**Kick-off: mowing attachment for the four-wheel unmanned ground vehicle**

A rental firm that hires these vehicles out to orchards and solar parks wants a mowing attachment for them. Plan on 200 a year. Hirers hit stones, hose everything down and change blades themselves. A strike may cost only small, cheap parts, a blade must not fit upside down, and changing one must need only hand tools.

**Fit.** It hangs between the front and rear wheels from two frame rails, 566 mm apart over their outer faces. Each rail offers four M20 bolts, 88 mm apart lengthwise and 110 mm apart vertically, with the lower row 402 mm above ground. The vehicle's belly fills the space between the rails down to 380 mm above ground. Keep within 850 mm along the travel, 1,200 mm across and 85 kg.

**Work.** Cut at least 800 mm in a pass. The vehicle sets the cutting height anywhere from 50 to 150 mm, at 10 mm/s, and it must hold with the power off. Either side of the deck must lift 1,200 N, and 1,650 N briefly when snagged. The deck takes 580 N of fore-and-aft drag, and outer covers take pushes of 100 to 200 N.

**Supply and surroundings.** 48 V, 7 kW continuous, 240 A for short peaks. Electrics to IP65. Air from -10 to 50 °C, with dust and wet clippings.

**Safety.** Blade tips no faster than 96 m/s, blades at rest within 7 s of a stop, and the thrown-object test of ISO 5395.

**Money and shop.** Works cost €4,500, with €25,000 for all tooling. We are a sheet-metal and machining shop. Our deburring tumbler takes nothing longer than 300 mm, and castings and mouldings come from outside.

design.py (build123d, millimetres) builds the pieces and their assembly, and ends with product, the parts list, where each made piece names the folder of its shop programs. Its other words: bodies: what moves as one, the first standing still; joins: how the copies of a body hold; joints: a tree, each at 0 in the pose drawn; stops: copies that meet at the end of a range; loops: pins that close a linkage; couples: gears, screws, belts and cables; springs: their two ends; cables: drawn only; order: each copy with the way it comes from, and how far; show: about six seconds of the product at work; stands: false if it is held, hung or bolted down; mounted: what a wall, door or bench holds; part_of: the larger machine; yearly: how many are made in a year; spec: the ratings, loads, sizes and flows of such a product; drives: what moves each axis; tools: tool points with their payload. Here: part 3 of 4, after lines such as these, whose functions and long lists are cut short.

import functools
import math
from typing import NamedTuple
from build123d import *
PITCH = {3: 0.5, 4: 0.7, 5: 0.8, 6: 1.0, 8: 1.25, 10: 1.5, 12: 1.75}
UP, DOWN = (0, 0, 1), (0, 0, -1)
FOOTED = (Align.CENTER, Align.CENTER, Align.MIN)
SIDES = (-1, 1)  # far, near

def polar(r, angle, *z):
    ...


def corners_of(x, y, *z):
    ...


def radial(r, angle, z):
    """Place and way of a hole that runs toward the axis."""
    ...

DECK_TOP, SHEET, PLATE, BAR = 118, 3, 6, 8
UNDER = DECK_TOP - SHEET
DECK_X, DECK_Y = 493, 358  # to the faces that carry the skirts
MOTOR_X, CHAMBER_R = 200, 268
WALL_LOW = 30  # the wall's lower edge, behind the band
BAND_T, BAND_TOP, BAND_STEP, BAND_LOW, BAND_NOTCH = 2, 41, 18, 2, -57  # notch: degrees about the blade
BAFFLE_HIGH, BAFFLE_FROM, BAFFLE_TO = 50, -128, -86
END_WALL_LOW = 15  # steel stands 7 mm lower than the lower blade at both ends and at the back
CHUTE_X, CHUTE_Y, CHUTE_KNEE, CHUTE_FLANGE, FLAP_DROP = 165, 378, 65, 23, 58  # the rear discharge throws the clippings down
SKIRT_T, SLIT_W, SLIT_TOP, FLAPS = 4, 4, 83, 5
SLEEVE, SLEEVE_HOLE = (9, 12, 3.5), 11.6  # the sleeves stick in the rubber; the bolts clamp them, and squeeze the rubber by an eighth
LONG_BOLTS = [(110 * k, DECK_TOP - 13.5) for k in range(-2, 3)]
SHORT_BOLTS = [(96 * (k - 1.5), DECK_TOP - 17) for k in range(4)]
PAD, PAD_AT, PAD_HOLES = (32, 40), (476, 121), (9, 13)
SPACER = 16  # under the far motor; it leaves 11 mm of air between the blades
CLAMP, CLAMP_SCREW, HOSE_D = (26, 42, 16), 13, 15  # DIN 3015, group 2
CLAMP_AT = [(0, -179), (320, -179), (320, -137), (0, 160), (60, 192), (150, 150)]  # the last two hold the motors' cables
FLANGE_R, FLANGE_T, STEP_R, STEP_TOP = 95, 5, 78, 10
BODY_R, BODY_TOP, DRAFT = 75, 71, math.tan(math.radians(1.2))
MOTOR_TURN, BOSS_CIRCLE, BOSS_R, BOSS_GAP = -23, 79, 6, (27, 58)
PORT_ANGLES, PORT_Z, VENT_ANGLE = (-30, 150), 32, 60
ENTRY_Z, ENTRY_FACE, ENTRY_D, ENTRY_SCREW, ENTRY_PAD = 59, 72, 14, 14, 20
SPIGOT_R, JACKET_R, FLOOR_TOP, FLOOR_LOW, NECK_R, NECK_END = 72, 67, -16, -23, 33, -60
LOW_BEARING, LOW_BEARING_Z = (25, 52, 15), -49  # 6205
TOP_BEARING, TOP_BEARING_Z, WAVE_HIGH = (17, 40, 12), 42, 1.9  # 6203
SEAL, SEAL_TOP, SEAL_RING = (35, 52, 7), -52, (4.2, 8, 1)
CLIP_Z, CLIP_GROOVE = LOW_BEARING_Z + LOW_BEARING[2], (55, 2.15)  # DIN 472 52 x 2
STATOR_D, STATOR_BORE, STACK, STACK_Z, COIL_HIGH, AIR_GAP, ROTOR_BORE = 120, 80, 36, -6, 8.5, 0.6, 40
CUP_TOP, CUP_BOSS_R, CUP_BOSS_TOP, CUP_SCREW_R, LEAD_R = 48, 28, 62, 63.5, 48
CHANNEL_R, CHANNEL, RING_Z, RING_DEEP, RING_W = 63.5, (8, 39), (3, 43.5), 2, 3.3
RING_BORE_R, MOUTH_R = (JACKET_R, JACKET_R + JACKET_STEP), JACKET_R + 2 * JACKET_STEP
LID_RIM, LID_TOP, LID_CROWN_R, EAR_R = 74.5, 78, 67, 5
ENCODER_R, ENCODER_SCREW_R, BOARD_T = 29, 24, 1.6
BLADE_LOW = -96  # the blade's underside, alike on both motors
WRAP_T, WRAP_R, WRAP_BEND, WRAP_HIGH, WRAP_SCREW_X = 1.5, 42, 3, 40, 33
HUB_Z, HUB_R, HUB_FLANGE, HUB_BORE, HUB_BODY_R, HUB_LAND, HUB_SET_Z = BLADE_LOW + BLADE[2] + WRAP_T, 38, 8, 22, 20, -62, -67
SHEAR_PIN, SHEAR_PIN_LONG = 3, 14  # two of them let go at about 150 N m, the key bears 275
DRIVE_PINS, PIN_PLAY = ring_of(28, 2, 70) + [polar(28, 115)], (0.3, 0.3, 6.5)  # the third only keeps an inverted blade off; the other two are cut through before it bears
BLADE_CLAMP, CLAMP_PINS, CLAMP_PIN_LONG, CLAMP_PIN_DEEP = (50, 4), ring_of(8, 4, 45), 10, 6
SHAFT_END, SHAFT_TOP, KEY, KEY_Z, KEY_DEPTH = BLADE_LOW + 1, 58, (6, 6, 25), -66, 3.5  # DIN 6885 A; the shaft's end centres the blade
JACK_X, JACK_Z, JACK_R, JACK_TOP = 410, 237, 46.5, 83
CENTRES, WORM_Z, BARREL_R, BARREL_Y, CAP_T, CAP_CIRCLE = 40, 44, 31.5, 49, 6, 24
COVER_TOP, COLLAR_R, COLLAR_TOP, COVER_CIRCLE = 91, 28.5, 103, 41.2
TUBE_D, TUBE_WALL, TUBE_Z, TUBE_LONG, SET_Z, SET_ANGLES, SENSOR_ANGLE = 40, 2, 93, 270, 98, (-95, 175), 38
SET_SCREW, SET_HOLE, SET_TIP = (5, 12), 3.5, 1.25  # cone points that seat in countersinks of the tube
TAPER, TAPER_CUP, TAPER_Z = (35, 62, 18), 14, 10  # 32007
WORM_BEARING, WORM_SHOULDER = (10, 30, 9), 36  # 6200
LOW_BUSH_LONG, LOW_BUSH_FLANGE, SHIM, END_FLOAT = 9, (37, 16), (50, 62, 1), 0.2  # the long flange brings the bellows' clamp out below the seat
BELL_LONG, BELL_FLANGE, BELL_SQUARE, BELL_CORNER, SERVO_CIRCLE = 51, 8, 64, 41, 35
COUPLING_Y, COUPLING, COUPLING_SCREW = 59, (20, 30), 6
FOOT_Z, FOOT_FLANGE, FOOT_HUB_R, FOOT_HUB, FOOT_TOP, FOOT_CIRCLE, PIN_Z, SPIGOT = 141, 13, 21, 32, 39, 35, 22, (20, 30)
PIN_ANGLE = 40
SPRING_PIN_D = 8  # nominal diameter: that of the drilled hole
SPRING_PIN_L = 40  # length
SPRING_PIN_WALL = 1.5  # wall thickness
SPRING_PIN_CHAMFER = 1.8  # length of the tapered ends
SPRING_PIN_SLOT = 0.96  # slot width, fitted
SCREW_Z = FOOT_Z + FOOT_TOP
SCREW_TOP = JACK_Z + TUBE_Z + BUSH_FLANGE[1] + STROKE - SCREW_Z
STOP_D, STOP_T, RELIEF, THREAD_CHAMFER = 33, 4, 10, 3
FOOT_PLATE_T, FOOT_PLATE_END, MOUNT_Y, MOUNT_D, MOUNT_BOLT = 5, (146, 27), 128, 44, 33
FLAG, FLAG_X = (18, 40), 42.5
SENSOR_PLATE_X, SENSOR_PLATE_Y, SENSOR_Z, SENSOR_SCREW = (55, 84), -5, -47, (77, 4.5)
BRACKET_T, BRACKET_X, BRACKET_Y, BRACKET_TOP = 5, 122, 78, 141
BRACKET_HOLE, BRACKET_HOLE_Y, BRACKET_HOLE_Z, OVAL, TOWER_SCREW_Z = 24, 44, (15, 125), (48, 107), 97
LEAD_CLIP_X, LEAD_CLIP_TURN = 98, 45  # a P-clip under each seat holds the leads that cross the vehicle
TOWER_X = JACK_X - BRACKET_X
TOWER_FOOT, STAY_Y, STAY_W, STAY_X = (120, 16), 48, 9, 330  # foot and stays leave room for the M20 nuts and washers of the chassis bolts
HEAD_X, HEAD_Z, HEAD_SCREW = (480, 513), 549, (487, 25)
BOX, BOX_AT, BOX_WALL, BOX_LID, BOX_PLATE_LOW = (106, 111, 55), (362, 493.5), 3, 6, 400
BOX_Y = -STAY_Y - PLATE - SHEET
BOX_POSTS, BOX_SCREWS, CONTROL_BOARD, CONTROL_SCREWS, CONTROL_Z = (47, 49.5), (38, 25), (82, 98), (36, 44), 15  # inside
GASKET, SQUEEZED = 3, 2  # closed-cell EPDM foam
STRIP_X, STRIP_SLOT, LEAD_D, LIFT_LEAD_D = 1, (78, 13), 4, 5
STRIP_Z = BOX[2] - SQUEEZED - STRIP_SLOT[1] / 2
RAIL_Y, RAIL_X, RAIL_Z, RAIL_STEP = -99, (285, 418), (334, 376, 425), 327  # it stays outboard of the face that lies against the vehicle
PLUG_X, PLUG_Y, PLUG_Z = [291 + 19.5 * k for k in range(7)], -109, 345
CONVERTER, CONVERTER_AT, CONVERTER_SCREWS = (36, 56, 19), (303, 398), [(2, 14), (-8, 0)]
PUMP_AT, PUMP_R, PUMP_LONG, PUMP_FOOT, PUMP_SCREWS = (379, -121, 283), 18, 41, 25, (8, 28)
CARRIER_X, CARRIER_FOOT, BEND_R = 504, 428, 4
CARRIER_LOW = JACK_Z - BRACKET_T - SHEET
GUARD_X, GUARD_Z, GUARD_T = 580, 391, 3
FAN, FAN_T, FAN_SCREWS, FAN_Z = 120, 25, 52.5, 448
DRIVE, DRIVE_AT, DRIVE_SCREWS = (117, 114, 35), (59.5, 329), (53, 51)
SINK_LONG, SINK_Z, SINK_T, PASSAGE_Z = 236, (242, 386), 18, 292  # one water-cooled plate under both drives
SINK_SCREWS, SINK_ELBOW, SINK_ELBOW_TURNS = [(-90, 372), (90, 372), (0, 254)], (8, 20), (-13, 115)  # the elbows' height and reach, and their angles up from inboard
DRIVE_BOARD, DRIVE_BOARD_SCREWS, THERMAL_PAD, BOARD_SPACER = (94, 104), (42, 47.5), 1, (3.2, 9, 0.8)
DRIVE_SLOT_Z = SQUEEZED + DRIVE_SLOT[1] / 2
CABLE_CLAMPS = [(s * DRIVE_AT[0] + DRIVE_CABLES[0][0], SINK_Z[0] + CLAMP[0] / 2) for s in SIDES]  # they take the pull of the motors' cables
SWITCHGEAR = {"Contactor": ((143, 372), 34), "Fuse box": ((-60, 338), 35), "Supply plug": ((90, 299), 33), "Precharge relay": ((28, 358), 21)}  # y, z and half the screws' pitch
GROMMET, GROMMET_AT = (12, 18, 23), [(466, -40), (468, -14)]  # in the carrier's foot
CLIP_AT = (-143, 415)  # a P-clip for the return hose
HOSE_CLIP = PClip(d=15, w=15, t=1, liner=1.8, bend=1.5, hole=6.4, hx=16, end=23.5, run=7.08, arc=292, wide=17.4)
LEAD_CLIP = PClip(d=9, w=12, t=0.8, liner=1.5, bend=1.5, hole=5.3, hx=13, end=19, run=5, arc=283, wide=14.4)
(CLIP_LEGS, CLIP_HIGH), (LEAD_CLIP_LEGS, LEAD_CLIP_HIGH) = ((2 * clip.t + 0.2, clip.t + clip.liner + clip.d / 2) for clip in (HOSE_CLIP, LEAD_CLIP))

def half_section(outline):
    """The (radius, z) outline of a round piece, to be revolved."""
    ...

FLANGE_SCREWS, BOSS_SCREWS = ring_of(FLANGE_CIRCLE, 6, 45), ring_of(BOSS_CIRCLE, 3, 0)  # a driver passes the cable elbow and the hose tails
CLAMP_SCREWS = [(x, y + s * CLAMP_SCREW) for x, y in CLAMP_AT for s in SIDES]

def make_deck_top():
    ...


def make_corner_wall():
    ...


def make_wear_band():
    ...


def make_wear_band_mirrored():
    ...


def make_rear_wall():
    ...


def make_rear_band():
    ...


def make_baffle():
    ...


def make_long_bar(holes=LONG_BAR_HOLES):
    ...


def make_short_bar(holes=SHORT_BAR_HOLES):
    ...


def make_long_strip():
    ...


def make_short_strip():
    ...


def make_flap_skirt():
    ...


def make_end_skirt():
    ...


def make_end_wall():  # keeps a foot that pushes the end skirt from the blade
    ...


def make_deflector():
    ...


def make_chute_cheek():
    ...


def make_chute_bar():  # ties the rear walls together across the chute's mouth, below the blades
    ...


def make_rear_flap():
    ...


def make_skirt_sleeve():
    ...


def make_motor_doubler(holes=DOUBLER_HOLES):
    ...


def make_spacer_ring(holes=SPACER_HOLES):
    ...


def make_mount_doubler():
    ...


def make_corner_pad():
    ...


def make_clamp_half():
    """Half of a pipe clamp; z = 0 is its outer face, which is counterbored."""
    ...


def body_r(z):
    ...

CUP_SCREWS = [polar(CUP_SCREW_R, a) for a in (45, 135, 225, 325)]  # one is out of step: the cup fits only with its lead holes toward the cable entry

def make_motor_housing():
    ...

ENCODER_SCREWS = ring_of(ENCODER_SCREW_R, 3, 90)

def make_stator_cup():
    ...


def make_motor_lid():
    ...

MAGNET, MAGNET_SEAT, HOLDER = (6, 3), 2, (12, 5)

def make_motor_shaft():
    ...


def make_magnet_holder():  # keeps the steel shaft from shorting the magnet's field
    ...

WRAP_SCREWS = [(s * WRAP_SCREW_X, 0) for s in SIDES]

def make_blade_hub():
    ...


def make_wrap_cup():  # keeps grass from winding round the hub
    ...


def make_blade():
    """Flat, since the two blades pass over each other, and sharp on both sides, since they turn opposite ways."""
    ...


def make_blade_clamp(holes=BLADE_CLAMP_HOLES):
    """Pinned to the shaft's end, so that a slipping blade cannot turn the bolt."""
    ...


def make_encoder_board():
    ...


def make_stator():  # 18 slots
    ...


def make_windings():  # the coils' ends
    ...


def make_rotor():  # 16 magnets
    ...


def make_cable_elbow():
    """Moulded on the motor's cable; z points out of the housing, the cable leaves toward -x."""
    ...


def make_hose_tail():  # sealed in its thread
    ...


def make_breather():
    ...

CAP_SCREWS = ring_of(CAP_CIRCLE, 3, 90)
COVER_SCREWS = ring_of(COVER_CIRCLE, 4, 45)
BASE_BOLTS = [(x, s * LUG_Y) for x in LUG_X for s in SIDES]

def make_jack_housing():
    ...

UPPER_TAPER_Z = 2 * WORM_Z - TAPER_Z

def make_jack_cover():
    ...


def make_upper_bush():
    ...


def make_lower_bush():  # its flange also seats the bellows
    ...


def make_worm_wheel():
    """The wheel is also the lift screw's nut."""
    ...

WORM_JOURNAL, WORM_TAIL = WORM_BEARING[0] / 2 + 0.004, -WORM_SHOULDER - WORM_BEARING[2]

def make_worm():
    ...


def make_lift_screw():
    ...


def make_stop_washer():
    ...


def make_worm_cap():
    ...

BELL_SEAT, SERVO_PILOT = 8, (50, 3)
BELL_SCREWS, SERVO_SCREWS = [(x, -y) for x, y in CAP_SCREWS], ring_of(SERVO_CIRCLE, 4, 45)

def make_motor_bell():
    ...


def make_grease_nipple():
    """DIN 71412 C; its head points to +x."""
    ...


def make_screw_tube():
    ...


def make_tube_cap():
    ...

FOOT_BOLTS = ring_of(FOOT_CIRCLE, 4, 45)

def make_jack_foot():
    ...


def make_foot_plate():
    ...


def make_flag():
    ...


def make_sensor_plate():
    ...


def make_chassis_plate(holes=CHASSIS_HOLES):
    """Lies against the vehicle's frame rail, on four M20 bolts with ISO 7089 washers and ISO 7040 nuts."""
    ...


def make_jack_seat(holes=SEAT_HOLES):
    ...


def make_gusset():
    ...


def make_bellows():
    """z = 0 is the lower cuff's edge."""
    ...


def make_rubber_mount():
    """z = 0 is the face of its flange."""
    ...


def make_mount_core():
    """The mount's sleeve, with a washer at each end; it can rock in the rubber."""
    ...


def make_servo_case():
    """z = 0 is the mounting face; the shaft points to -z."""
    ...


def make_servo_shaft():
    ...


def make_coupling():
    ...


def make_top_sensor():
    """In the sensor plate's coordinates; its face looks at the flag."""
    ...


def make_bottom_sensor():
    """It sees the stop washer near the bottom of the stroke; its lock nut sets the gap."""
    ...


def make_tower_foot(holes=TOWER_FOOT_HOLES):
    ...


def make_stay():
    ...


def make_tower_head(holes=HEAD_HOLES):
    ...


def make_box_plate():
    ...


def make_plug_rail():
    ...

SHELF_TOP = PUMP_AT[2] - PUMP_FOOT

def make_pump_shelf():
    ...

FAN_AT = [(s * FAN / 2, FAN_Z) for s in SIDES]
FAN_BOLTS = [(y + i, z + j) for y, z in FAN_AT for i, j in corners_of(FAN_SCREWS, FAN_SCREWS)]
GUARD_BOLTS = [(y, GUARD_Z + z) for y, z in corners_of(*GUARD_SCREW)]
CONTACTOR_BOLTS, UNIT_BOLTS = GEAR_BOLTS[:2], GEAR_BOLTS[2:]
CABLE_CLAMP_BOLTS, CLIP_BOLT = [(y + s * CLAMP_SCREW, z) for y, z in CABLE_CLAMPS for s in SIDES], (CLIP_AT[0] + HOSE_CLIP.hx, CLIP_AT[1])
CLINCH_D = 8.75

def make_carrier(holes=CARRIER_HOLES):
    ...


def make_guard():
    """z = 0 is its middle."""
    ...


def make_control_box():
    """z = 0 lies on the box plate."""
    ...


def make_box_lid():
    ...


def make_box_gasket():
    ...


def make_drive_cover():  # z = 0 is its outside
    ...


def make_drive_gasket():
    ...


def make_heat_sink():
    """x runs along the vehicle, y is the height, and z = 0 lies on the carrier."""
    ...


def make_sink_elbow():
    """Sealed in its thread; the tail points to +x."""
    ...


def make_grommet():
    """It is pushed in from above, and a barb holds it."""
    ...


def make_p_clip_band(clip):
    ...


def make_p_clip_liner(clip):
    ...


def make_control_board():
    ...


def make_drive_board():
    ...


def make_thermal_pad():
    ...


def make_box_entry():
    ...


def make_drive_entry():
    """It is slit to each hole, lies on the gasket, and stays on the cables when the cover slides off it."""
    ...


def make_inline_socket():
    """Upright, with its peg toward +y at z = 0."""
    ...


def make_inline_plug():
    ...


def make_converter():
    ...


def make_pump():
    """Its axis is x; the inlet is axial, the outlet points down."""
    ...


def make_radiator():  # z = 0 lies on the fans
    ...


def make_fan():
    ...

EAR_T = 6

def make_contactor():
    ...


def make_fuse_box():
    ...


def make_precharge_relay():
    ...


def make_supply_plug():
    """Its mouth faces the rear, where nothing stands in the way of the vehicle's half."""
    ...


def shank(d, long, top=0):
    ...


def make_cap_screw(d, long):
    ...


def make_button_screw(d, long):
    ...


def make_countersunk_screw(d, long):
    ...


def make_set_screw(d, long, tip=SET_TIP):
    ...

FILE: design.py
def make_tapping_screw(d, long):
    r, high = 0.95 * d, 0.8 * d
    with BuildPart() as screw:
        revolve(half_section([(0, -long), (0.3, -long), (d / 2, 0.8 * d - long), (d / 2, 0), (r, 0), (r, 0.55 * high), (0.65 * r, high), (0, high)]), Axis.Z)
        with Locations((0, 0, high)):
            Box(d, 0.7, 2.4, mode=Mode.SUBTRACT)
            Box(0.7, d, 2.4, mode=Mode.SUBTRACT)
    return screw.part


def hexagon(af, high):
    with BuildPart() as head:
        with BuildSketch():
            RegularPolygon(af / 2, 6, major_radius=False)
        extrude(amount=high)
        revolve(half_section([(0, 0), (af, 0), (af, high - 0.55 * af * math.tan(math.radians(30))), (0.45 * af, high), (0, high)]), Axis.Z, mode=Mode.INTERSECT)
    return head.part


def make_hex_bolt(d, long):
    with BuildPart() as bolt:
        add(hexagon(*{6: (10, 4), 8: (13, 5.3), 10: (16, 6.4)}[d]))
        revolve(half_section(shank(d, long) + [(0, 0)]), Axis.Z)
    return bolt.part


def make_lock_nut():
    with BuildPart() as nut:
        add(hexagon(10, 5.2))
        Cone(4.9, 4, 7, align=FOOTED)
        Cylinder(3, 20, mode=Mode.SUBTRACT)
    return nut.part


def make_ring(bore, outside, high):
    with BuildPart() as ring:
        Cylinder(outside / 2, high, align=FOOTED)
        Cylinder(bore / 2, high, align=FOOTED, mode=Mode.SUBTRACT)
    return ring.part


def make_clinch_nut():
    with BuildPart() as nut:
        revolve(half_section([(3, -0.9), (CLINCH_D / 2, -0.9), (CLINCH_D / 2, 0), (5.5, 0), (5.5, 4), (3, 4)]), Axis.Z)
    return nut.part


def make_pin(d, long):
    with BuildPart() as pin:
        Cylinder(d / 2, long, align=FOOTED)
        chamfer(pin.edges().filter_by(GeomType.CIRCLE), 0.04 * d)
    return pin.part


def make_spring_pin_pin():
    with BuildPart() as pin:
        with Locations((0, 0, -SPRING_PIN_L / 2)):
            Cylinder(SPRING_PIN_D / 2, SPRING_PIN_L)
            chamfer(pin.edges().filter_by(GeomType.CIRCLE), SPRING_PIN_CHAMFER, 0.5 * SPRING_PIN_WALL)
            Cylinder(SPRING_PIN_D / 2 - SPRING_PIN_WALL, SPRING_PIN_L, mode=Mode.SUBTRACT)
        with Locations((0, -SPRING_PIN_D / 2, -SPRING_PIN_L / 2)):
            Box(SPRING_PIN_SLOT, SPRING_PIN_D, SPRING_PIN_L, mode=Mode.SUBTRACT)
    return pin.part


def make_key():
    with BuildPart() as key:
        with BuildSketch(Plane.YZ):
            SlotOverall(KEY[2], KEY[0], rotation=90)
        extrude(amount=KEY[1])
    return key.part


def race(r, wide):
    return [(r, 0.3 * wide), (r - 0.08 * wide, 0.42 * wide), (r - 0.08 * wide, 0.58 * wide), (r, 0.7 * wide)]


def make_inner_ring(bore, outside, wide):
    land = (bore + 0.32 * (outside - bore)) / 2
    with BuildPart() as ring:
        revolve(half_section([(bore / 2, 0), (land, 0), *race(land, wide), (land, wide), (bore / 2, wide)]), Axis.Z)
    return ring.part


def make_outer_ring(bore, outside, wide):
    """With its balls and seals."""
    inner, land, r = (bore + 0.32 * (outside - bore)) / 2 + 0.05, outside / 2 - 0.16 * (outside - bore), outside / 2
    with BuildPart() as ring:
        revolve(half_section([(inner, 0.4), (land, 0.4), (land, 0), (r, 0), (r, wide), (land, wide), (land, wide - 0.4), (inner, wide - 0.4), *race(inner, wide)[::-1]]), Axis.Z)
    return ring.part


def make_taper_cup():
    with BuildPart() as cup:
        revolve(half_section([(26, 0), (TAPER[1] / 2, 0), (TAPER[1] / 2, TAPER_CUP), (29.5, TAPER_CUP)]), Axis.Z)
    return cup.part


def make_taper_cone():
    """With its rollers and cage."""
    with BuildPart() as cone:
        revolve(half_section([(TAPER[0] / 2, 0), (20.5, 0), (20.5, 1.5), (26.33, 1.5), (29.45, TAPER_CUP), (25, TAPER_CUP + 1.5), (24, TAPER[2]), (TAPER[0] / 2, TAPER[2])]), Axis.Z)
    return cone.part


def make_o_ring(bore, cord):
    with BuildPart() as ring:
        Torus((bore + cord) / 2, cord / 2)
    return ring.part


def make_shaft_seal():
    r, h, w = SEAL[0] / 2, (SEAL[1] - SEAL[0]) / 2, SEAL[2]
    case = [(0.93, 0), (1, 0.1), (1, 0.9), (0.93, 1), (0.76, 1), (0.72, 0.95), (0.72, 0.28)]
    lips = [(0.3, 0.28), (0.25, 0.42), (0.36, 0.66), (0.36, 0.88), (0.23, 0.95), (0, 0.72), (0.2, 0.28), (0, 0.1), (0, 0.04), (0.22, 0)]
    with BuildPart() as seal:
        revolve(half_section([(r + a * h, b * w) for a, b in case] + [(r + a * w, b * w) for a, b in lips]), Axis.Z)
    return seal.part


def make_circlip():
    with BuildPart() as clip:
        with BuildSketch():
            Circle(CLIP_GROOVE[0] / 2)
            with Locations((0.8, 0)):
                Circle(23.5, mode=Mode.SUBTRACT)
            with Locations(*[polar(23.3, s * 20) for s in SIDES]):
                Circle(3)
                Circle(1.25, mode=Mode.SUBTRACT)
            with Locations((25, 0)):
                Rectangle(12, 10, mode=Mode.SUBTRACT)
        extrude(amount=2)
    return clip.part


def make_wave_washer():
    wave = (WAVE_HIGH - 0.5) / 2
    rim = lambda r: Edge.make_spline([polar(r, a, wave + wave * math.cos(math.radians(3 * a))) for a in range(0, 360, 10)], periodic=True)
    with BuildPart() as washer:
        extrude(Face.make_surface_from_curves(rim(16.6), rim(19.8)), amount=0.5, dir=UP)
    return washer.part


# ---------------------------------------------------------------- where everything stands
def facing(at, way, x_dir=None):
    return Location(Plane(at, x_dir=x_dir, z_dir=way) if x_dir else Plane(at, z_dir=way))


def each(bases, *places):
    return [base * (p if isinstance(p, Location) else Pos(*p)) for base in bases for p in places or [Location()]]


AS_DRAWN = [Location()]
FLIP, UPRIGHT = Rot(180, 0, 0), Rot(90, 0, 0)
FRONT_HALVES, REAR_HALVES = [Location(), Rot(0, 180, 0)], [FLIP, Rot(0, 0, 180)]
LONG_FACES = [Pos(0, -DECK_Y, 0) * UPRIGHT]
END_FACES = each(AS_DRAWN, *[Rot(0, 0, a) * Pos(0, -DECK_X, 0) * UPRIGHT for a in (-90, 90)])
REAR_FACES = [Rot(0, 0, 180) * Pos(0, -CHUTE_Y, -FLAP_DROP) * UPRIGHT]
SEATS = [Pos(s * MOTOR_X, 0, 0) * Rot(0, 0, MOTOR_TURN) for s in SIDES]
MOTORS = [seat * Pos(0, 0, DECK_TOP + lift) for seat, lift in zip(SEATS, (SPACER, 0))]
BLADE_ANGLES, BLADE_WAYS = (-34, -10), (UP, DOWN)  # they turn opposite ways, 24 degrees apart, and sweep the clippings back between them
ROTORS = [m * Rot(0, 0, a) for m, a in zip(MOTORS, BLADE_ANGLES)]
ELBOWS = each(MOTORS, Pos(0, -ENTRY_FACE, ENTRY_Z) * UPRIGHT)
JACKS = each(AS_DRAWN, Pos(-JACK_X, 0, JACK_Z), Pos(JACK_X, 0, JACK_Z) * Rot(0, 0, 180))
WORM_AT = [(s * (JACK_X - CENTRES), 0, JACK_Z + WORM_Z) for s in SIDES]
WORMS = each(AS_DRAWN, *[facing(p, (0, 1, 0), (s, 0, 0)) for s, p in zip(SIDES, WORM_AT)])
CAPS = each(AS_DRAWN, *[Pos(x, -BARREL_Y, z) * UPRIGHT for x, _, z in WORM_AT])
BELLS = each(AS_DRAWN, *[Pos(x, BARREL_Y, z) * Rot(-90, 0, 0) for x, _, z in WORM_AT])
FEET = each(JACKS, (0, 0, FOOT_Z - JACK_Z))
MOUNTS = each(FEET, *[(0, s * MOUNT_Y, -FOOT_PLATE_T) for s in SIDES])
SENSOR_PLATES = [j * Pos(0, -s * (SENSOR_PLATE_Y - SHEET / 2), 0) * UPRIGHT for s, j in zip(SIDES, JACKS)]
CHASSIS_PLATES = each(JACKS, facing((BRACKET_X, 0, 0), (1, 0, 0), (0, 1, 0)))
LEAD_CLIPS = each(JACKS, Pos(LEAD_CLIP_X, 0, -BRACKET_T) * Rot(0, 0, LEAD_CLIP_TURN) * Pos(LEAD_CLIP.hx, 0, 0) * Rot(0, 180, 0))
BOXES = each(AS_DRAWN, Pos(BOX_AT[0], BOX_Y, BOX_AT[1]) * UPRIGHT)
OUTBOARD = each(AS_DRAWN, facing((CARRIER_X, 0, 0), (1, 0, 0), (0, 1, 0)))
INBOARD = lambda y, z: OUTBOARD[0] * Pos(y, z, -SHEET) * FLIP
DRIVES = each(OUTBOARD, *[(s * DRIVE_AT[0], DRIVE_AT[1], SINK_T) for s in SIDES])
DRIVE_BOARDS, DRIVE_COVERS = each(DRIVES, (0, 0, BOARD_SPACER[2])), each(DRIVES, Pos(0, 0, DRIVE[2]) * Rot(0, 180, 0))
SINK_CLAMPS = each(OUTBOARD, *[Pos(*p, SINK_T) * Rot(0, 0, 90) for p in CABLE_CLAMPS])
CONVERTERS = each(AS_DRAWN, Pos(CONVERTER_AT[0], RAIL_Y, CONVERTER_AT[1]) * UPRIGHT)
WASHER, CONE_WASHER = 1.6, 2.5
SKIRT_OUT = SLEEVE[2] + SHEET
outward = lambda r, a, z: facing(polar(r, a, z), polar(1, a, 0))

AT = {
    "Deck top": each(AS_DRAWN, (0, 0, UNDER)),
    "Corner wall": each([Pos(0, 0, (UNDER + WALL_LOW) / 2)], *FRONT_HALVES),
    "Rear wall": each([Pos(0, 0, (UNDER + WALL_LOW) / 2)], *REAR_HALVES),
    "Baffle": each([Pos(0, 0, UNDER - BAFFLE_HIGH / 2)], *FRONT_HALVES),
    "Wear band": [Pos(0, 0, BAND_LOW)],
    "Wear band mirrored": [Pos(0, 0, BAND_LOW)],
    "Rear band": each([Pos(0, 0, (BAND_TOP + BAND_LOW) / 2)], *REAR_HALVES),
    "Long bar": each(LONG_FACES, (0, 0, -BAR)),
    "Short bar": each(END_FACES, (0, 0, -BAR)),
    "End wall": each(END_FACES, (0, 0, -BAR)),
    "Deflector": AS_DRAWN,
    "Chute cheek": each(AS_DRAWN, *[facing((x, 0, 0), (1, 0, 0), (0, 1, 0)) for x in (-CHUTE_X, CHUTE_X - SHEET)]),
    "Chute bar": each(AS_DRAWN, (0, CHAMBER_R - SHEET, END_WALL_LOW)),
    "Motor doubler": each(SEATS, (0, 0, UNDER - BAR)),
    "Mount doubler": each(AS_DRAWN, *[(s * JACK_X, 0, UNDER - PLATE) for s in SIDES]),
    "Corner pad": each(AS_DRAWN, *corners_of(*PAD_AT, DECK_TOP)),
    "Flap skirt": each(LONG_FACES, (0, 0, (SLEEVE[2] - SKIRT_T) / 2)),
    "End skirt": each(END_FACES, (0, 0, (SLEEVE[2] - SKIRT_T) / 2)),
    "Rear flap": each(REAR_FACES, (0, 0, (SLEEVE[2] - SKIRT_T) / 2)),
    "Skirt sleeve": each(LONG_FACES, *[(*p, 0) for p in LONG_BOLTS]) + each(END_FACES + REAR_FACES, *[(*p, 0) for p in SHORT_BOLTS]),
    "Long strip": each(LONG_FACES, (0, 0, SLEEVE[2])),
    "Short strip": each(END_FACES + REAR_FACES, (0, 0, SLEEVE[2])),
    "Long strip washer": each(LONG_FACES, *[(*p, SKIRT_OUT) for p in LONG_BOLTS]),
    "Long strip bolt": each(LONG_FACES, *[(*p, SKIRT_OUT + WASHER) for p in LONG_BOLTS]),
    "Short strip washer": each(END_FACES + REAR_FACES, *[(*p, SKIRT_OUT) for p in SHORT_BOLTS]),
    "Short strip bolt": each(END_FACES, *[(*p, SKIRT_OUT + WASHER) for p in SHORT_BOLTS]),
    "Rear flap bolt": each(REAR_FACES, *[(*p, SKIRT_OUT + WASHER) for p in SHORT_BOLTS]),

    "Rear flap nut": each(REAR_FACES, *[Pos(*p, -SHEET) * FLIP for p in SHORT_BOLTS]),
    "Lower clamp half": each(AS_DRAWN, *[(*p, DECK_TOP) for p in CLAMP_AT]),
    "Upper clamp half": each(AS_DRAWN, *[Pos(*p, DECK_TOP + 2 * CLAMP[2]) * FLIP for p in CLAMP_AT]),
    "Clamp screw": each(AS_DRAWN, *[(*p, DECK_TOP + 2 * CLAMP[2] - 8) for p in CLAMP_SCREWS]),
    "Clamp nut": each(AS_DRAWN, *[Pos(*p, UNDER) * FLIP for p in CLAMP_SCREWS]),
    "Spacer ring": each(SEATS[:1], (0, 0, DECK_TOP)),
    "Motor housing": MOTORS,
    "Long flange screw": each(MOTORS[:1], *[(*p, FLANGE_T) for p in FLANGE_SCREWS]),
    "Flange screw": each(MOTORS[1:], *[(*p, FLANGE_T) for p in FLANGE_SCREWS]),
    "Long boss bolt": each(SEATS[:1], *[Pos(*p, UNDER - BAR) * FLIP for p in BOSS_SCREWS]),
    "Boss bolt": each(SEATS[1:], *[Pos(*p, UNDER - BAR) * FLIP for p in BOSS_SCREWS]),
    "Stator cup": MOTORS,
    "Cup screw seal": each(MOTORS, *[Pos(*p, FLOOR_LOW) * FLIP for p in CUP_SCREWS]),
    "Cup screw": each(MOTORS, *[Pos(*p, FLOOR_LOW - SEAL_RING[2]) * FLIP for p in CUP_SCREWS]),
    "Jacket ring": each(MOTORS, (0, 0, RING_Z[0])),
    "Upper jacket ring": each(MOTORS, (0, 0, RING_Z[1])),
    "Stator": each(MOTORS, (0, 0, STACK_Z)),
    "Windings": each(MOTORS, (0, 0, STACK_Z)),
    "Rotor": each(ROTORS, (0, 0, STACK_Z)),
    "Motor shaft": ROTORS,
    "Clamp pin": each(ROTORS, *[(*p, SHAFT_END + CLAMP_PIN_DEEP - CLAMP_PIN_LONG) for p in CLAMP_PINS]),
    "Lower bearing outer ring": each(MOTORS, (0, 0, LOW_BEARING_Z)),
    "Lower bearing inner ring": each(MOTORS, (0, 0, LOW_BEARING_Z)),
    "Upper bearing outer ring": each(MOTORS, (0, 0, TOP_BEARING_Z)),
    "Upper bearing inner ring": each(MOTORS, (0, 0, TOP_BEARING_Z)),
    "Circlip": each(MOTORS, (0, 0, CLIP_Z)),
    "Wave washer": each(MOTORS, (0, 0, TOP_BEARING_Z + TOP_BEARING[2])),
    "Shaft seal": each(MOTORS, (0, 0, SEAL_TOP - SEAL[2])),
    "Magnet holder": each(ROTORS, (0, 0, SHAFT_TOP)),
    "Encoder magnet": each(ROTORS, (0, 0, SHAFT_TOP - MAGNET_SEAT)),
    "Encoder board": each(MOTORS, (0, 0, CUP_BOSS_TOP)),
    "Encoder screw": each(MOTORS, *[(*p, CUP_BOSS_TOP + BOARD_T) for p in ENCODER_SCREWS]),
    "Lid ring": each(MOTORS, (0, 0, BODY_TOP - 1)),
    "Motor lid": MOTORS,
    "Lid screw": each(MOTORS, *[(*p, LID_RIM) for p in BOSS_SCREWS]),
    "Cable elbow": ELBOWS,
    "Elbow screw": each(ELBOWS, (ENTRY_SCREW, 0, 3)),
    "Hose tail": each(MOTORS, *[outward(body_r(PORT_Z) + 0.5, a, PORT_Z) for a in PORT_ANGLES]),
    "Breather": each(MOTORS, outward(body_r(ENTRY_Z) + 0.2, VENT_ANGLE, ENTRY_Z)),
    "Hub key": each(ROTORS, (HUB_BORE / 2 - KEY_DEPTH, 0, KEY_Z)),
    "Blade hub": ROTORS,
    "Hub set screw": each(ROTORS, outward(HUB_BORE / 2 - KEY_DEPTH + KEY[1] + 6, 0, HUB_SET_Z)),
    "Drive pin": each(ROTORS, *[(*p, HUB_Z + HUB_FLANGE - SHEAR_PIN_LONG) for p in DRIVE_PINS]),
    "Wrap cup": each(ROTORS, (0, 0, HUB_Z - WRAP_T)),
    "Wrap screw": each(ROTORS, *[Pos(*p, HUB_Z - WRAP_T) * FLIP for p in WRAP_SCREWS]),
    "Blade": each(ROTORS, (0, 0, BLADE_LOW)),
    "Blade clamp": each(ROTORS, (0, 0, BLADE_LOW - BLADE_CLAMP[1])),
    "Blade washer": each(ROTORS, (0, 0, BLADE_LOW - BLADE_CLAMP[1] - CONE_WASHER)),
    "Blade bolt": each(ROTORS, Pos(0, 0, BLADE_LOW - BLADE_CLAMP[1] - CONE_WASHER) * FLIP),
    "Chassis plate": CHASSIS_PLATES,
    "Jack seat": each(JACKS, (0, 0, -BRACKET_T)),
    "Gusset": each(JACKS, *[Pos(0, s * (BRACKET_Y - BRACKET_T / 2), 0) * UPRIGHT for s in SIDES]),
    "Sensor plate": SENSOR_PLATES,
    "Top sensor": [p * Pos(0, 0, s * (SHEET / 2 + 4)) for s, p in zip(SIDES, SENSOR_PLATES)],
    "Sensor screw": [p * facing((SENSOR_SCREW[0], SENSOR_Z + k * SENSOR_SCREW[1], -s * SHEET / 2), (0, 0, -s)) for s, p in zip(SIDES, SENSOR_PLATES) for k in SIDES],
    "Jack housing": JACKS,
    "Grease nipple": each(AS_DRAWN, *[facing((s * (JACK_X + JACK_R), 0, JACK_Z + WORM_Z), (s, 0, 0), (0, 1, 0)) for s in SIDES]),
    "Jack bolt": each(JACKS[:1], *[Pos(*p, -BRACKET_T) * FLIP for p in BASE_BOLTS]) + each(JACKS[1:], *[Pos(*p, -BRACKET_T) * FLIP for p in BASE_BOLTS[2:]]),
    "Carrier bolt": each(JACKS[1:], *[Pos(*p, -BRACKET_T - SHEET) * FLIP for p in BASE_BOLTS[:2]]),
    "Lower bush": each(JACKS, FLIP),
    "Upper bush": each(JACKS, (0, 0, TUBE_Z)),
    "Bearing shim": each(JACKS, (0, 0, UPPER_TAPER_Z)),
    "Wheel bearing cup": each(JACKS, (0, 0, TAPER_Z), Pos(0, 0, UPPER_TAPER_Z) * FLIP),
    "Wheel bearing cone": each(JACKS, (0, 0, TAPER_Z), Pos(0, 0, UPPER_TAPER_Z) * FLIP),
    "Worm wheel": each(JACKS, (0, 0, WORM_Z)),
    "Worm": WORMS,
    "Worm bearing outer ring": each(WORMS, (0, 0, WORM_TAIL), (0, 0, WORM_SHOULDER)),
    "Worm bearing inner ring": each(WORMS, (0, 0, WORM_TAIL), (0, 0, WORM_SHOULDER)),
    "Worm cap": CAPS,
    "Cap bolt": each(CAPS, *[(*p, CAP_T) for p in CAP_SCREWS]),
    "Motor bell": BELLS,
    "Bell screw": each(BELLS, *[(*p, BELL_SEAT) for p in BELL_SCREWS]),
    "Coupling": each(WORMS, (0, 0, COUPLING_Y)),
    "Lift motor": each(BELLS, (0, 0, BELL_LONG)),
    "Lift motor shaft": each(WORMS, (0, 0, BARREL_Y + BELL_LONG)),
    "Lift motor screw": each(BELLS, *[(*p, BELL_LONG + 7) for p in SERVO_SCREWS]),
    "Jack cover": JACKS,
    "Cover screw": each(JACKS, *[(*p, COVER_TOP) for p in COVER_SCREWS]),
    "Lift screw": each(JACKS, (0, 0, SCREW_Z - JACK_Z)),
    "Stop washer": each(JACKS, (0, 0, SCREW_Z - JACK_Z + SCREW_TOP)),
    "Stop bolt": each(JACKS, (0, 0, SCREW_Z - JACK_Z + SCREW_TOP + STOP_T)),
    "Screw tube": each(JACKS, (0, 0, TUBE_Z)),
    "Tube cap": each(JACKS, (0, 0, TUBE_Z + TUBE_LONG)),
    "Tube set screw": each(JACKS, *[outward(TUBE_D / 2 + SET_SCREW[1] - (SET_HOLE - SET_TIP) / 2, a, SET_Z) for a in SET_ANGLES]),
    "Bottom sensor": each(JACKS, outward(COLLAR_R, SENSOR_ANGLE, SET_Z)),
    "Bellows": each(FEET, (0, 0, FOOT_HUB)),
    "Jack foot": FEET,
    "Foot pin": each(FEET, facing(*radial(-SPRING_PIN_L / 2, PIN_ANGLE, PIN_Z))),
    "Flag": each(FEET, facing((FLAG_X, 0, FOOT_FLANGE), (1, 0, 0), (0, 1, 0))),
    "Foot plate": each(FEET, (0, 0, -FOOT_PLATE_T)),
    "Foot bolt": each(FEET, *[Pos(*p, -FOOT_PLATE_T) * FLIP for p in FOOT_BOLTS]),
    "Rubber mount": MOUNTS,
    "Mount core": MOUNTS,
    "Mount washer": each(MOUNTS, *[(0, s * MOUNT_BOLT, FOOT_PLATE_T) for s in SIDES]),
    "Mount bolt": each(MOUNTS, *[(0, s * MOUNT_BOLT, FOOT_PLATE_T + WASHER) for s in SIDES]),
    "Hanger bolt": each(AS_DRAWN, *[Pos(*p) * FLIP for p in corners_of(JACK_X, MOUNT_Y, UNDER - PLATE)]),
    "Tower foot": each(AS_DRAWN, facing((TOWER_X, 0, JACK_Z + TOWER_SCREW_Z), (1, 0, 0), (0, 1, 0))),
    "Tower screw": each(CHASSIS_PLATES[1:], *[(s * BRACKET_HOLE_Y, TOWER_SCREW_Z, BRACKET_T) for s in SIDES]),
    "Stay": each(AS_DRAWN, *[Pos(0, y, 0) * UPRIGHT for y in (-STAY_Y, STAY_Y + PLATE)]),
    "Tower head": each(AS_DRAWN, (0, 0, HEAD_Z)),
    "Head screw": each(AS_DRAWN, *[(HEAD_SCREW[0], s * HEAD_SCREW[1], HEAD_Z + PLATE) for s in SIDES]),
    "Head nut": each(AS_DRAWN, *[Pos(HEAD_SCREW[0], s * HEAD_SCREW[1], HEAD_Z - SHEET) * FLIP for s in SIDES]),
    "Box plate": each(BOXES, (0, 0, -SHEET)),
    "Plug rail": AS_DRAWN,
    "Control box": BOXES,
    "Box screw": each(BOXES, *[Pos(*p) * FLIP for p in corners_of(*BOX_SCREWS, -SHEET)]),
    "Control board": each(BOXES, (0, 0, CONTROL_Z)),
    "Control board screw": each(BOXES, *corners_of(*CONTROL_SCREWS, CONTROL_Z + BOARD_T)),
    "Box entry": each(BOXES, Pos(STRIP_X, -BOX[1] / 2, STRIP_Z) * UPRIGHT),
    "Box gasket": each(BOXES, (0, 0, BOX[2] - (GASKET + SQUEEZED) / 2)),
    "Box lid": each(BOXES, (0, 0, BOX[2])),
    "Box lid screw": each(BOXES, *corners_of(*BOX_POSTS, BOX[2] + BOX_WALL)),
    "In-line socket": each(AS_DRAWN, *[(x, PLUG_Y, PLUG_Z) for x in PLUG_X]),
    "In-line plug": each(AS_DRAWN, *[(x, PLUG_Y, PLUG_Z) for k, x in enumerate(PLUG_X) if k != 4]),
    "Converter": CONVERTERS,
    "Converter screw": each(CONVERTERS, *[(*p, SHEET) for p in CONVERTER_SCREWS]),
    "Pump shelf": AS_DRAWN,
    "Pump": each(AS_DRAWN, PUMP_AT),
    "Pump screw": each(AS_DRAWN, *[Pos(PUMP_AT[0] + x, PUMP_AT[1], SHELF_TOP - SHEET) * FLIP for x in PUMP_SCREWS]),
    "Carrier": AS_DRAWN,
    "Guard nut": [INBOARD(*p) for p in GUARD_BOLTS],
    "Guard": each(AS_DRAWN, (0, 0, GUARD_Z)),
    "Guard screw": each(OUTBOARD, *[(*p, GUARD_T) for p in GUARD_BOLTS]),
    "Fan": each(OUTBOARD, *[(*p, 0) for p in FAN_AT]),
    "Radiator": each(OUTBOARD, (0, FAN_Z, FAN_T)),
    "Fan screw": [INBOARD(*p) for p in FAN_BOLTS],
    "Heat sink": OUTBOARD,
    "Sink screw": [INBOARD(*p) for p in SINK_SCREWS],
    "Sink elbow": [facing((CARRIER_X + SINK_T / 2, s * SINK_LONG / 2, PASSAGE_Z), (0, s, 0), (-polar(1, a)[0], 0, polar(1, a)[1])) for s, a in zip(SIDES, SINK_ELBOW_TURNS)],
    "Thermal pad": each(DRIVES, (0, 0, (BOARD_SPACER[2] - THERMAL_PAD) / 2)),
    "Board spacer": each(DRIVES, *corners_of(*DRIVE_BOARD_SCREWS, 0)),
    "Drive board": DRIVE_BOARDS,
    "Drive board screw": each(DRIVE_BOARDS, *corners_of(*DRIVE_BOARD_SCREWS, BOARD_T)),
    "Drive gasket": each(DRIVES, (0, 0, (SQUEEZED - GASKET) / 2)),
    "Drive entry": each(DRIVE_COVERS, Pos(0, -DRIVE[1] / 2, DRIVE[2] - DRIVE_SLOT_Z) * UPRIGHT),
    "Drive cover": DRIVE_COVERS,
    "Drive screw": each(DRIVES, *corners_of(*DRIVE_SCREWS, DRIVE[2])),
    "Lower cable clamp": SINK_CLAMPS,
    "Upper cable clamp": each(SINK_CLAMPS, Pos(0, 0, 2 * CLAMP[2]) * FLIP),
    "Cable clamp screw": each(OUTBOARD, *[(*p, SINK_T + 2 * CLAMP[2] - 8) for p in CABLE_CLAMP_BOLTS]),
    **{name: [INBOARD(*at)] for name, (at, _) in SWITCHGEAR.items()},
    "Switchgear screw": each(OUTBOARD, *[(*p, 0) for p in CONTACTOR_BOLTS]),
    "Unit screw": [INBOARD(*p) * Pos(0, 0, EAR_T) for p in UNIT_BOLTS],
    "Grommet": each(AS_DRAWN, *[(*p, CARRIER_LOW) for p in GROMMET_AT]),
    "P-clip band": [INBOARD(*CLIP_AT)],
    "P-clip liner": [INBOARD(*CLIP_AT)],
    "Clip screw": [INBOARD(*CLIP_BOLT) * Pos(0, 0, CLIP_LEGS)],
    "Clip nut": each(OUTBOARD, (*CLIP_BOLT, 0)),
    "Lead clip band": LEAD_CLIPS,
    "Lead clip liner": LEAD_CLIPS,
    "Seat clip screw": each(LEAD_CLIPS, (LEAD_CLIP.hx, 0, LEAD_CLIP_LEGS)),
}


def placed(name, piece):
    return [place * piece for place in AT[name]]


if __name__ == "__main__":
    assembly = Compound(children=[
        *placed("Deck top", make_deck_top()),  # Deck top
        *placed("Corner wall", make_corner_wall()),  # Corner wall
        *placed("Rear wall", make_rear_wall()),  # Rear wall
        *placed("Baffle", make_baffle()),  # Baffle
        *placed("Wear band", make_wear_band()),  # Wear band
        *placed("Wear band mirrored", make_wear_band_mirrored()),  # Wear band mirrored
        *placed("Rear band", make_rear_band()),  # Rear band
        *placed("Long bar", make_long_bar()),  # Long bar
        *placed("Short bar", make_short_bar()),  # Short bar
        *placed("End wall", make_end_wall()),  # End wall
        *placed("Deflector", make_deflector()),  # Deflector
        *placed("Chute cheek", make_chute_cheek()),  # Chute cheek
        *placed("Chute bar", make_chute_bar()),  # Chute bar
        *placed("Motor doubler", make_motor_doubler()),  # Motor doubler
        *placed("Mount doubler", make_mount_doubler()),  # Mount doubler
        *placed("Corner pad", make_corner_pad()),  # Corner pad
        *placed("Flap skirt", make_flap_skirt()),  # Flap skirt
        *placed("End skirt", make_end_skirt()),  # End skirt
        *placed("Rear flap", make_rear_flap()),  # Rear flap
        *placed("Skirt sleeve", make_skirt_sleeve()),  # Skirt sleeve
        *placed("Long strip", make_long_strip()),  # Long strip
        *placed("Short strip", make_short_strip()),  # Short strip
        *placed("Long strip washer", make_ring(8.4, 16, WASHER)),  # Long strip washer
        *placed("Long strip bolt", make_hex_bolt(8, 16)),  # Long strip bolt
        *placed("Short strip washer", make_ring(6.4, 12, WASHER)),  # Short strip washer
        *placed("Short strip bolt", make_hex_bolt(6, 16)),  # Short strip bolt
        *placed("Rear flap bolt", make_hex_bolt(6, 20)),  # Rear flap bolt
        *placed("Rear flap nut", make_lock_nut()),  # Rear flap nut
        *placed("Lower clamp half", make_clamp_half()),  # Lower clamp half
        *placed("Upper clamp half", make_clamp_half()),  # Upper clamp half
        *placed("Clamp screw", make_cap_screw(6, 35)),  # Clamp screw
        *placed("Clamp nut", make_lock_nut()),  # Clamp nut
        *placed("Spacer ring", make_spacer_ring()),  # Spacer ring
        *placed("Motor housing", make_motor_housing()),  # Motor housing
        *placed("Long flange screw", make_countersunk_screw(6, 30)),  # Long flange screw
        *placed("Flange screw", make_countersunk_screw(6, 16)),  # Flange screw
        *placed("Long boss bolt", make_hex_bolt(6, 40)),  # Long boss bolt
        *placed("Boss bolt", make_hex_bolt(6, 25)),  # Boss bolt
        *placed("Stator cup", make_stator_cup()),  # Stator cup
        *placed("Cup screw seal", make_ring(*SEAL_RING)),  # Cup screw seal
        *placed("Cup screw", make_cap_screw(4, 16)),  # Cup screw
        *placed("Jacket ring", make_o_ring(130, 2.5)),  # Jacket ring
        *placed("Upper jacket ring", make_o_ring(131.5, 2.5)),  # Upper jacket ring
        *placed("Stator", make_stator()),  # Stator
        *placed("Windings", make_windings()),  # Windings
        *placed("Rotor", make_rotor()),  # Rotor
        *placed("Motor shaft", make_motor_shaft()),  # Motor shaft
        *placed("Clamp pin", make_pin(SHEAR_PIN, CLAMP_PIN_LONG)),  # Clamp pin
        *placed("Lower bearing outer ring", make_outer_ring(*LOW_BEARING)),  # Lower bearing outer ring
        *placed("Lower bearing inner ring", make_inner_ring(*LOW_BEARING)),  # Lower bearing inner ring
        *placed("Upper bearing outer ring", make_outer_ring(*TOP_BEARING)),  # Upper bearing outer ring
        *placed("Upper bearing inner ring", make_inner_ring(*TOP_BEARING)),  # Upper bearing inner ring
        *placed("Circlip", make_circlip()),  # Circlip
        *placed("Wave washer", make_wave_washer()),  # Wave washer
        *placed("Shaft seal", make_shaft_seal()),  # Shaft seal
        *placed("Magnet holder", make_magnet_holder()),  # Magnet holder
        *placed("Encoder magnet", make_pin(*MAGNET)),  # Encoder magnet
        *placed("Encoder board", make_encoder_board()),  # Encoder board
        *placed("Encoder screw", make_button_screw(3, 8)),  # Encoder screw
        *placed("Lid ring", make_o_ring(2 * MOUTH_R, 2)),  # Lid ring
        *placed("Motor lid", make_motor_lid()),  # Motor lid
        *placed("Lid screw", make_cap_screw(4, 10)),  # Lid screw
        *placed("Cable elbow", make_cable_elbow()),  # Cable elbow
        *placed("Elbow screw", make_cap_screw(4, 8)),  # Elbow screw
        *placed("Hose tail", make_hose_tail()),  # Hose tail
        *placed("Breather", make_breather()),  # Breather
        *placed("Hub key", make_key()),  # Hub key
        *placed("Blade hub", make_blade_hub()),  # Blade hub
        *placed("Hub set screw", make_set_screw(5, 6, 3.8)),  # Hub set screw
        *placed("Drive pin", make_pin(SHEAR_PIN, SHEAR_PIN_LONG)),  # Drive pin
        *placed("Wrap cup", make_wrap_cup()),  # Wrap cup
        *placed("Wrap screw", make_button_screw(4, 8)),  # Wrap screw
        *placed("Blade", make_blade()),  # Blade
        *placed("Blade clamp", make_blade_clamp()),  # Blade clamp
        *placed("Blade washer", make_ring(10.5, 23, CONE_WASHER)),  # Blade washer
        *placed("Blade bolt", make_hex_bolt(10, 30)),  # Blade bolt
        *placed("Chassis plate", make_chassis_plate()),  # Chassis plate
        *placed("Jack seat", make_jack_seat()),  # Jack seat
        *placed("Gusset", make_gusset()),  # Gusset
        *placed("Sensor plate", make_sensor_plate()),  # Sensor plate
        *placed("Top sensor", make_top_sensor()),  # Top sensor
        *placed("Sensor screw", make_button_screw(3, 10)),  # Sensor screw
        *placed("Jack housing", make_jack_housing()),  # Jack housing
        *placed("Grease nipple", make_grease_nipple()),  # Grease nipple
        *placed("Jack bolt", make_hex_bolt(8, 16)),  # Jack bolt
        *placed("Carrier bolt", make_hex_bolt(8, 20)),  # Carrier bolt
        *placed("Lower bush", make_lower_bush()),  # Lower bush
        *placed("Upper bush", make_upper_bush()),  # Upper bush
        *placed("Bearing shim", make_ring(SHIM[0], SHIM[1] - 0.2, SHIM[2])),  # Bearing shim
        *placed("Wheel bearing cup", make_taper_cup()),  # Wheel bearing cup
        *placed("Wheel bearing cone", make_taper_cone()),  # Wheel bearing cone
        *placed("Worm wheel", make_worm_wheel()),  # Worm wheel
        *placed("Worm", make_worm()),  # Worm
        *placed("Worm bearing outer ring", make_outer_ring(*WORM_BEARING)),  # Worm bearing outer ring
        *placed("Worm bearing inner ring", make_inner_ring(*WORM_BEARING)),  # Worm bearing inner ring
        *placed("Worm cap", make_worm_cap()),  # Worm cap
        *placed("Cap bolt", make_hex_bolt(6, 16)),  # Cap bolt
        *placed("Motor bell", make_motor_bell()),  # Motor bell
        *placed("Bell screw", make_cap_screw(6, 18)),  # Bell screw
        *placed("Coupling", make_coupling()),  # Coupling
        *placed("Lift motor", make_servo_case()),  # Lift motor
        *placed("Lift motor shaft", make_servo_shaft()),  # Lift motor shaft
        *placed("Lift motor screw", make_cap_screw(5, 16)),  # Lift motor screw
        *placed("Jack cover", make_jack_cover()),  # Jack cover
        *placed("Cover screw", make_countersunk_screw(4, 16)),  # Cover screw
        *placed("Lift screw", make_lift_screw()),  # Lift screw
        *placed("Stop washer", make_stop_washer()),  # Stop washer
        *placed("Stop bolt", make_hex_bolt(8, 16)),  # Stop bolt
        *placed("Screw tube", make_screw_tube()),  # Screw tube
        *placed("Tube cap", make_tube_cap()),  # Tube cap
        *placed("Tube set screw", make_set_screw(*SET_SCREW)),  # Tube set screw
        *placed("Bottom sensor", make_bottom_sensor()),  # Bottom sensor
        *placed("Bellows", make_bellows()),  # Bellows
        *placed("Jack foot", make_jack_foot()),  # Jack foot
        *placed("Foot pin", make_spring_pin_pin()),  # Foot pin
        *placed("Flag", make_flag()),  # Flag
        *placed("Foot plate", make_foot_plate()),  # Foot plate
        *placed("Foot bolt", make_hex_bolt(8, 16)),  # Foot bolt
        *placed("Rubber mount", make_rubber_mount()),  # Rubber mount
        *placed("Mount core", make_mount_core()),  # Mount core
        *placed("Mount washer", make_ring(6.4, 12, WASHER)),  # Mount washer
        *placed("Mount bolt", make_hex_bolt(6, 16)),  # Mount bolt
        *placed("Hanger bolt", make_hex_bolt(8, 25)),  # Hanger bolt
        *placed("Tower foot", make_tower_foot()),  # Tower foot
        *placed("Tower screw", make_countersunk_screw(6, 12)),  # Tower screw
        *placed("Stay", make_stay()),  # Stay
        *placed("Tower head", make_tower_head()),  # Tower head
        *placed("Head screw", make_countersunk_screw(6, 16)),  # Head screw
        *placed("Head nut", make_lock_nut()),  # Head nut
        *placed("Box plate", make_box_plate()),  # Box plate
        *placed("Plug rail", make_plug_rail()),  # Plug rail
        *placed("Control box", make_control_box()),  # Control box
        *placed("Box screw", make_tapping_screw(3.5, 13)),  # Box screw
        *placed("Control board", make_control_board()),  # Control board
        *placed("Control board screw", make_tapping_screw(2.9, 9.5)),  # Control board screw
        *placed("Box entry", make_box_entry()),  # Box entry
        *placed("Box gasket", make_box_gasket()),  # Box gasket
        *placed("Box lid", make_box_lid()),  # Box lid
        *placed("Box lid screw", make_tapping_screw(3.5, 16)),  # Box lid screw
        *placed("In-line socket", make_inline_socket()),  # In-line socket
        *placed("In-line plug", make_inline_plug()),  # In-line plug
        *placed("Converter", make_converter()),  # Converter
        *placed("Converter screw", make_button_screw(4, 10)),  # Converter screw
        *placed("Pump shelf", make_pump_shelf()),  # Pump shelf
        *placed("Pump", make_pump()),  # Pump
        *placed("Pump screw", make_button_screw(4, 8)),  # Pump screw
        *placed("Carrier", make_carrier()),  # Carrier
        *placed("Guard nut", make_clinch_nut()),  # Guard nut
        *placed("Guard", make_guard()),  # Guard
        *placed("Guard screw", make_button_screw(6, 10)),  # Guard screw
        *placed("Fan", make_fan()),  # Fan
        *placed("Radiator", make_radiator()),  # Radiator
        *placed("Fan screw", make_button_screw(4, 35)),  # Fan screw
        *placed("Heat sink", make_heat_sink()),  # Heat sink
        *placed("Sink screw", make_button_screw(5, 12)),  # Sink screw
        *placed("Sink elbow", make_sink_elbow()),  # Sink elbow
        *placed("Thermal pad", make_thermal_pad()),  # Thermal pad
        *placed("Board spacer", make_ring(*BOARD_SPACER)),  # Board spacer
        *placed("Drive board", make_drive_board()),  # Drive board
        *placed("Drive board screw", make_button_screw(3, 6)),  # Drive board screw
        *placed("Drive gasket", make_drive_gasket()),  # Drive gasket
        *placed("Drive entry", make_drive_entry()),  # Drive entry
        *placed("Drive cover", make_drive_cover()),  # Drive cover
        *placed("Drive screw", make_cap_screw(4, 45)),  # Drive screw
        *placed("Lower cable clamp", make_clamp_half()),  # Lower cable clamp
        *placed("Upper cable clamp", make_clamp_half()),  # Upper cable clamp
        *placed("Cable clamp screw", make_cap_screw(6, 35)),  # Cable clamp screw
        *placed("Contactor", make_contactor()),  # Contactor
        *placed("Fuse box", make_fuse_box()),  # Fuse box
        *placed("Supply plug", make_supply_plug()),  # Supply plug
        *placed("Precharge relay", make_precharge_relay()),  # Precharge relay
        *placed("Switchgear screw", make_countersunk_screw(4, 8)),  # Switchgear screw
        *placed("Unit screw", make_cap_screw(4, 16)),  # Unit screw
        *placed("Grommet", make_grommet()),  # Grommet
        *placed("P-clip band", make_p_clip_band(HOSE_CLIP)),  # P-clip band
        *placed("P-clip liner", make_p_clip_liner(HOSE_CLIP)),  # P-clip liner
        *placed("Clip screw", make_button_screw(6, 16)),  # Clip screw
        *placed("Clip nut", make_lock_nut()),  # Clip nut
        *placed("Lead clip band", make_p_clip_band(LEAD_CLIP)),  # Lead clip band
        *placed("Lead clip liner", make_p_clip_liner(LEAD_CLIP)),  # Lead clip liner
        *placed("Seat clip screw", make_button_screw(5, 8)),  # Seat clip screw
    ])


# ---------------------------------------------------------------- the product
def every(*names):
    return [f"{name}-{k + 1}" for name in names for k in range(len(AT[name]))]


def of(k, *names):
    """The copies that belong to the far (0) or near (1) motor or jack."""
    return [c for name in names for c in every(name)[k * len(AT[name]) // 2:(k + 1) * len(AT[name]) // 2]]


def axis_of(copy, way=UP):
    name, _, number = copy.rpartition("-")
    place = AT[name][int(number) - 1]
    return [round(v, 5) for v in (place * Pos(*way)).position - place.position]


def put(copies, way=None, travel=40, **more):
    return [{"put": copies, "from": list(way), "travel": travel, **more}] if way else [{"put": copies, **more}]

def along(copies, travel=40, way=UP):
    """Each copy comes in along its own axis."""
    ways = {}
    for copy in copies:
        ways.setdefault(tuple(axis_of(copy, way)), []).append(copy)
    return [step for w, group in ways.items() for step in put(group, w, travel)]


def group(name, steps, way, travel):
    return [{"group": name, "steps": steps}] + put(["@" + name], way, travel)


def cable(d, *legs):
    """A smooth line through legs of (body, point, point, ...)."""
    bodies, points = zip(*[(body, Vector(p)) for body, *run in legs for p in run])
    runs = [(b - a) / (b - a).length ** 2 for a, b in zip(points, points[1:])]
    ways = [(a + b).normalized() for a, b in zip(runs[:1] + runs, runs + runs[-1:])]
    return {"d": d, "finish": "black rubber", "through": [[body, [round(v, 1) for v in p], [round(v, 3) for v in w]] for body, p, w in zip(bodies, points, ways)]}


def made(material, finish, **more):
    return {"material": material, "finish": finish, **more}


def bought(name, material=None, finish=None, grams=None, **more):
    return {"bought": name, **{k: v for k, v in (("material", material), ("finish", finish), ("grams", grams)) if v}, **more}


def thread(d, start, end, male=False, pitch=None):
    return {"male": male, "d": d, "pitch": pitch or PITCH[d], "from": list(start), "to": list(end)}


def ears(unit):
    return [thread(4, (0, s * SWITCHGEAR[unit][1], 0), (0, s * SWITCHGEAR[unit][1], EAR_T)) for s in SIDES]


NAMES = ("far", "near")
BLACK, RED, BLACK_STEEL = "#232325 paint", "#d9201f paint", "blackened steel"
STEEL, ALU, CAST = "mild steel S235", "aluminium 6061-T6", "aluminium A356"
BLADE_MOTOR = "frameless brushless motor 120 x 36, bore 40, 48 V 3000 W, 9.5 N m at 3000 rpm in a water jacket, with thermistor"
LIFT_MOTOR = "DC servo motor 60 x 60, 24 V 120 W, 0.4 N m at 2900 rpm, with open-collector encoder"
MOUNT_NAME = "flanged cone mount 44 mm, M8 core, 1500 N, with rebound washer"
TAPER_NAME, INLINE, PIPE_CLAMP = "taper roller bearing 32007, 35 x 62 x 18", "sealed in-line connector, 6 poles, 10 A, IP67, keyed", "pipe clamp DIN 3015 group 2, 15 mm"
P_CLIP, SMALL_P_CLIP = "P-clip 15 mm, band 15 wide, rubber-lined steel, M6", "P-clip 9 mm, band 12 wide, rubber-lined steel, M5"

PIECES = {
    **{name: made(STEEL, BLACK) for name in ("Deck top", "Corner wall", "Rear wall", "Baffle", "Wear band", "Wear band mirrored", "Rear band", "Long bar", "Short bar", "Motor doubler", "Mount doubler", "Corner pad", "Chassis plate", "Jack seat", "Gusset",
                                             "Sensor plate", "Pump shelf", "Tube cap", "Jack foot", "Tower foot", "Tower head", "Box plate", "Plug rail", "End wall", "Deflector", "Chute cheek")},
    **{name: made("structural steel S355", BLACK) for name in ("Foot plate", "Flag", "Stay", "Screw tube")},
    **{name: made(ALU, BLACK) for name in ("Spacer ring", "Motor lid", "Jack cover", "Worm cap", "Motor bell")},
    **{name: made(STEEL, RED) for name in ("Long strip", "Short strip")},
    **{name: made(CAST, BLACK) for name in ("Motor housing", "Jack housing")},
    **{name: made("aluminium 5052-H32", BLACK) for name in ("Carrier", "Guard")},
    **{name: made("rubber EPDM", "black rubber") for name in ("Flap skirt", "End skirt", "Rear flap")},
    **{name: made("foam", "black foam") for name in ("Box gasket", "Drive gasket")},
    **{name: made("ASA", "#232325 plastic") for name in ("Control box", "Box lid", "Drive cover")},
    **{name: made("FR4", "green") for name in ("Control board", "Drive board", "Encoder board")},
    **{name: made("phosphor bronze", "bronze") for name in ("Worm wheel", "Lower bush", "Upper bush")},
    "Stator cup": made(ALU, "aluminium"),
    "Heat sink": made(ALU, "black anodised aluminium"),
    "Thermal pad": made("silicone", "grey rubber"),  # filled gap pad, 3 W/mK
    "Motor shaft": made("alloy steel 42CrMo4", "steel"),
    "Worm": made("alloy steel 42CrMo4", "steel"),
    "Lift screw": made("steel C45", "steel"),
    "Blade hub": made("steel C45", BLACK_STEEL),
    "Blade": made("alloy steel 42CrMo4", BLACK_STEEL),
    "Wrap cup": made("steel DC01", "zinc steel"),
    **{name: made(STEEL, "zinc steel") for name in ("Stop washer", "Skirt sleeve")},
    "Magnet holder": made(ALU, "aluminium"),
    "Blade clamp": made("structural steel S355", "zinc steel"),
    "Chute bar": made(STEEL, BLACK),
    "Stator": bought(BLADE_MOTOR, "laminated silicon steel", "steel", 1750),
    "Windings": bought(BLADE_MOTOR, "copper, potted", "copper", 480),
    "Rotor": bought(BLADE_MOTOR, "steel laminations with neodymium magnets", "nickel", 860),
    "Lift motor": bought(LIFT_MOTOR, "aluminium and steel", BLACK, 1100),
    "Lift motor shaft": bought(LIFT_MOTOR, "steel", "steel", 300),
    "Coupling": bought("jaw coupling 20 x 30, clamp hubs, D bores 8 and 8, 3 N m", "aluminium", "aluminium", 20),
    **{f"{name} {ring} ring": bought("sealed ball bearing {}-2RS, {} x {} x {}".format(number, *size), "bearing steel 100Cr6", "ground steel", round(grams * share))
       for name, number, size, grams in (("Lower bearing", 6205, LOW_BEARING, 130), ("Upper bearing", 6203, TOP_BEARING, 65), ("Worm bearing", 6200, WORM_BEARING, 32)) for ring, share in (("outer", 0.75), ("inner", 0.25))},
    "Wheel bearing cup": bought(TAPER_NAME, "bearing steel 100Cr6", "ground steel", 72),
    "Wheel bearing cone": bought(TAPER_NAME, "bearing steel 100Cr6", "ground steel", 150),
    "Bearing shim": bought("shim ring 50 x 62 x 1, steel, DIN 988", "steel", "steel", 8),
    "Circlip": bought("bore circlip DIN 472 52 x 2", "spring steel", BLACK_STEEL, 8, flexible=True),
    "Wave washer": bought("wave spring washer for bearing 6203, 39.6 x 33.2 x 0.5, 70 N", "spring steel", "bright steel", 1.4, flexible=True),
    "Shaft seal": bought("rotary shaft seal 35 x 52 x 7, type AS, nbr", "rubber", "black rubber", 18),
    "Jacket ring": bought("ORING 130x2.5", "rubber EPDM", "black rubber"),
    "Upper jacket ring": bought("ORING 131.5x2.5", "rubber EPDM", "black rubber"),
    "Lid ring": bought("ORING 137x2", "rubber EPDM", "black rubber"),
    "Encoder magnet": bought("disc magnet 6 x 3, diametric, N35H", "neodymium", "nickel", 0.6),
    "Hub key": bought("parallel key DIN 6885 A 6 x 6 x 25", "steel C45", "steel", 7),
    "Blade washer": bought("conical spring washer DIN 6796 M10, 10.5 x 23 x 2.5, pressed flat", "spring steel", BLACK_STEEL, 6.5),
    "Cable elbow": bought("right-angle cable entry with one-screw flange, IP67, moulded on hybrid motor cable of 3 x 10 mm2 and 7 screened cores, 90 A", "TPU", "black plastic", 14),
    "Hose tail": bought("hose barb fitting M12x1.5, hose 8 mm, straight, nylon", "PA6-GF30", "black plastic", 3, threads=[thread(12, (0, 0, -1), (0, 0, -8), True, 1.5)]),
    "Breather": bought("membrane breather plug M8x1, IP67", "PA6", "black plastic", 1, threads=[thread(8, (0, 0, 0), (0, 0, -6), True, 1)]),
    "Lower clamp half": bought(PIPE_CLAMP, "PP", "black plastic", 11),
    "Upper clamp half": bought(PIPE_CLAMP, "PP", "black plastic", 11),
    "Bellows": bought("vented rod bellows 82 mm, six folds, 50 to 210 long, cuffs 34 and 37 with band clamps", "rubber CR", "black rubber", 75),
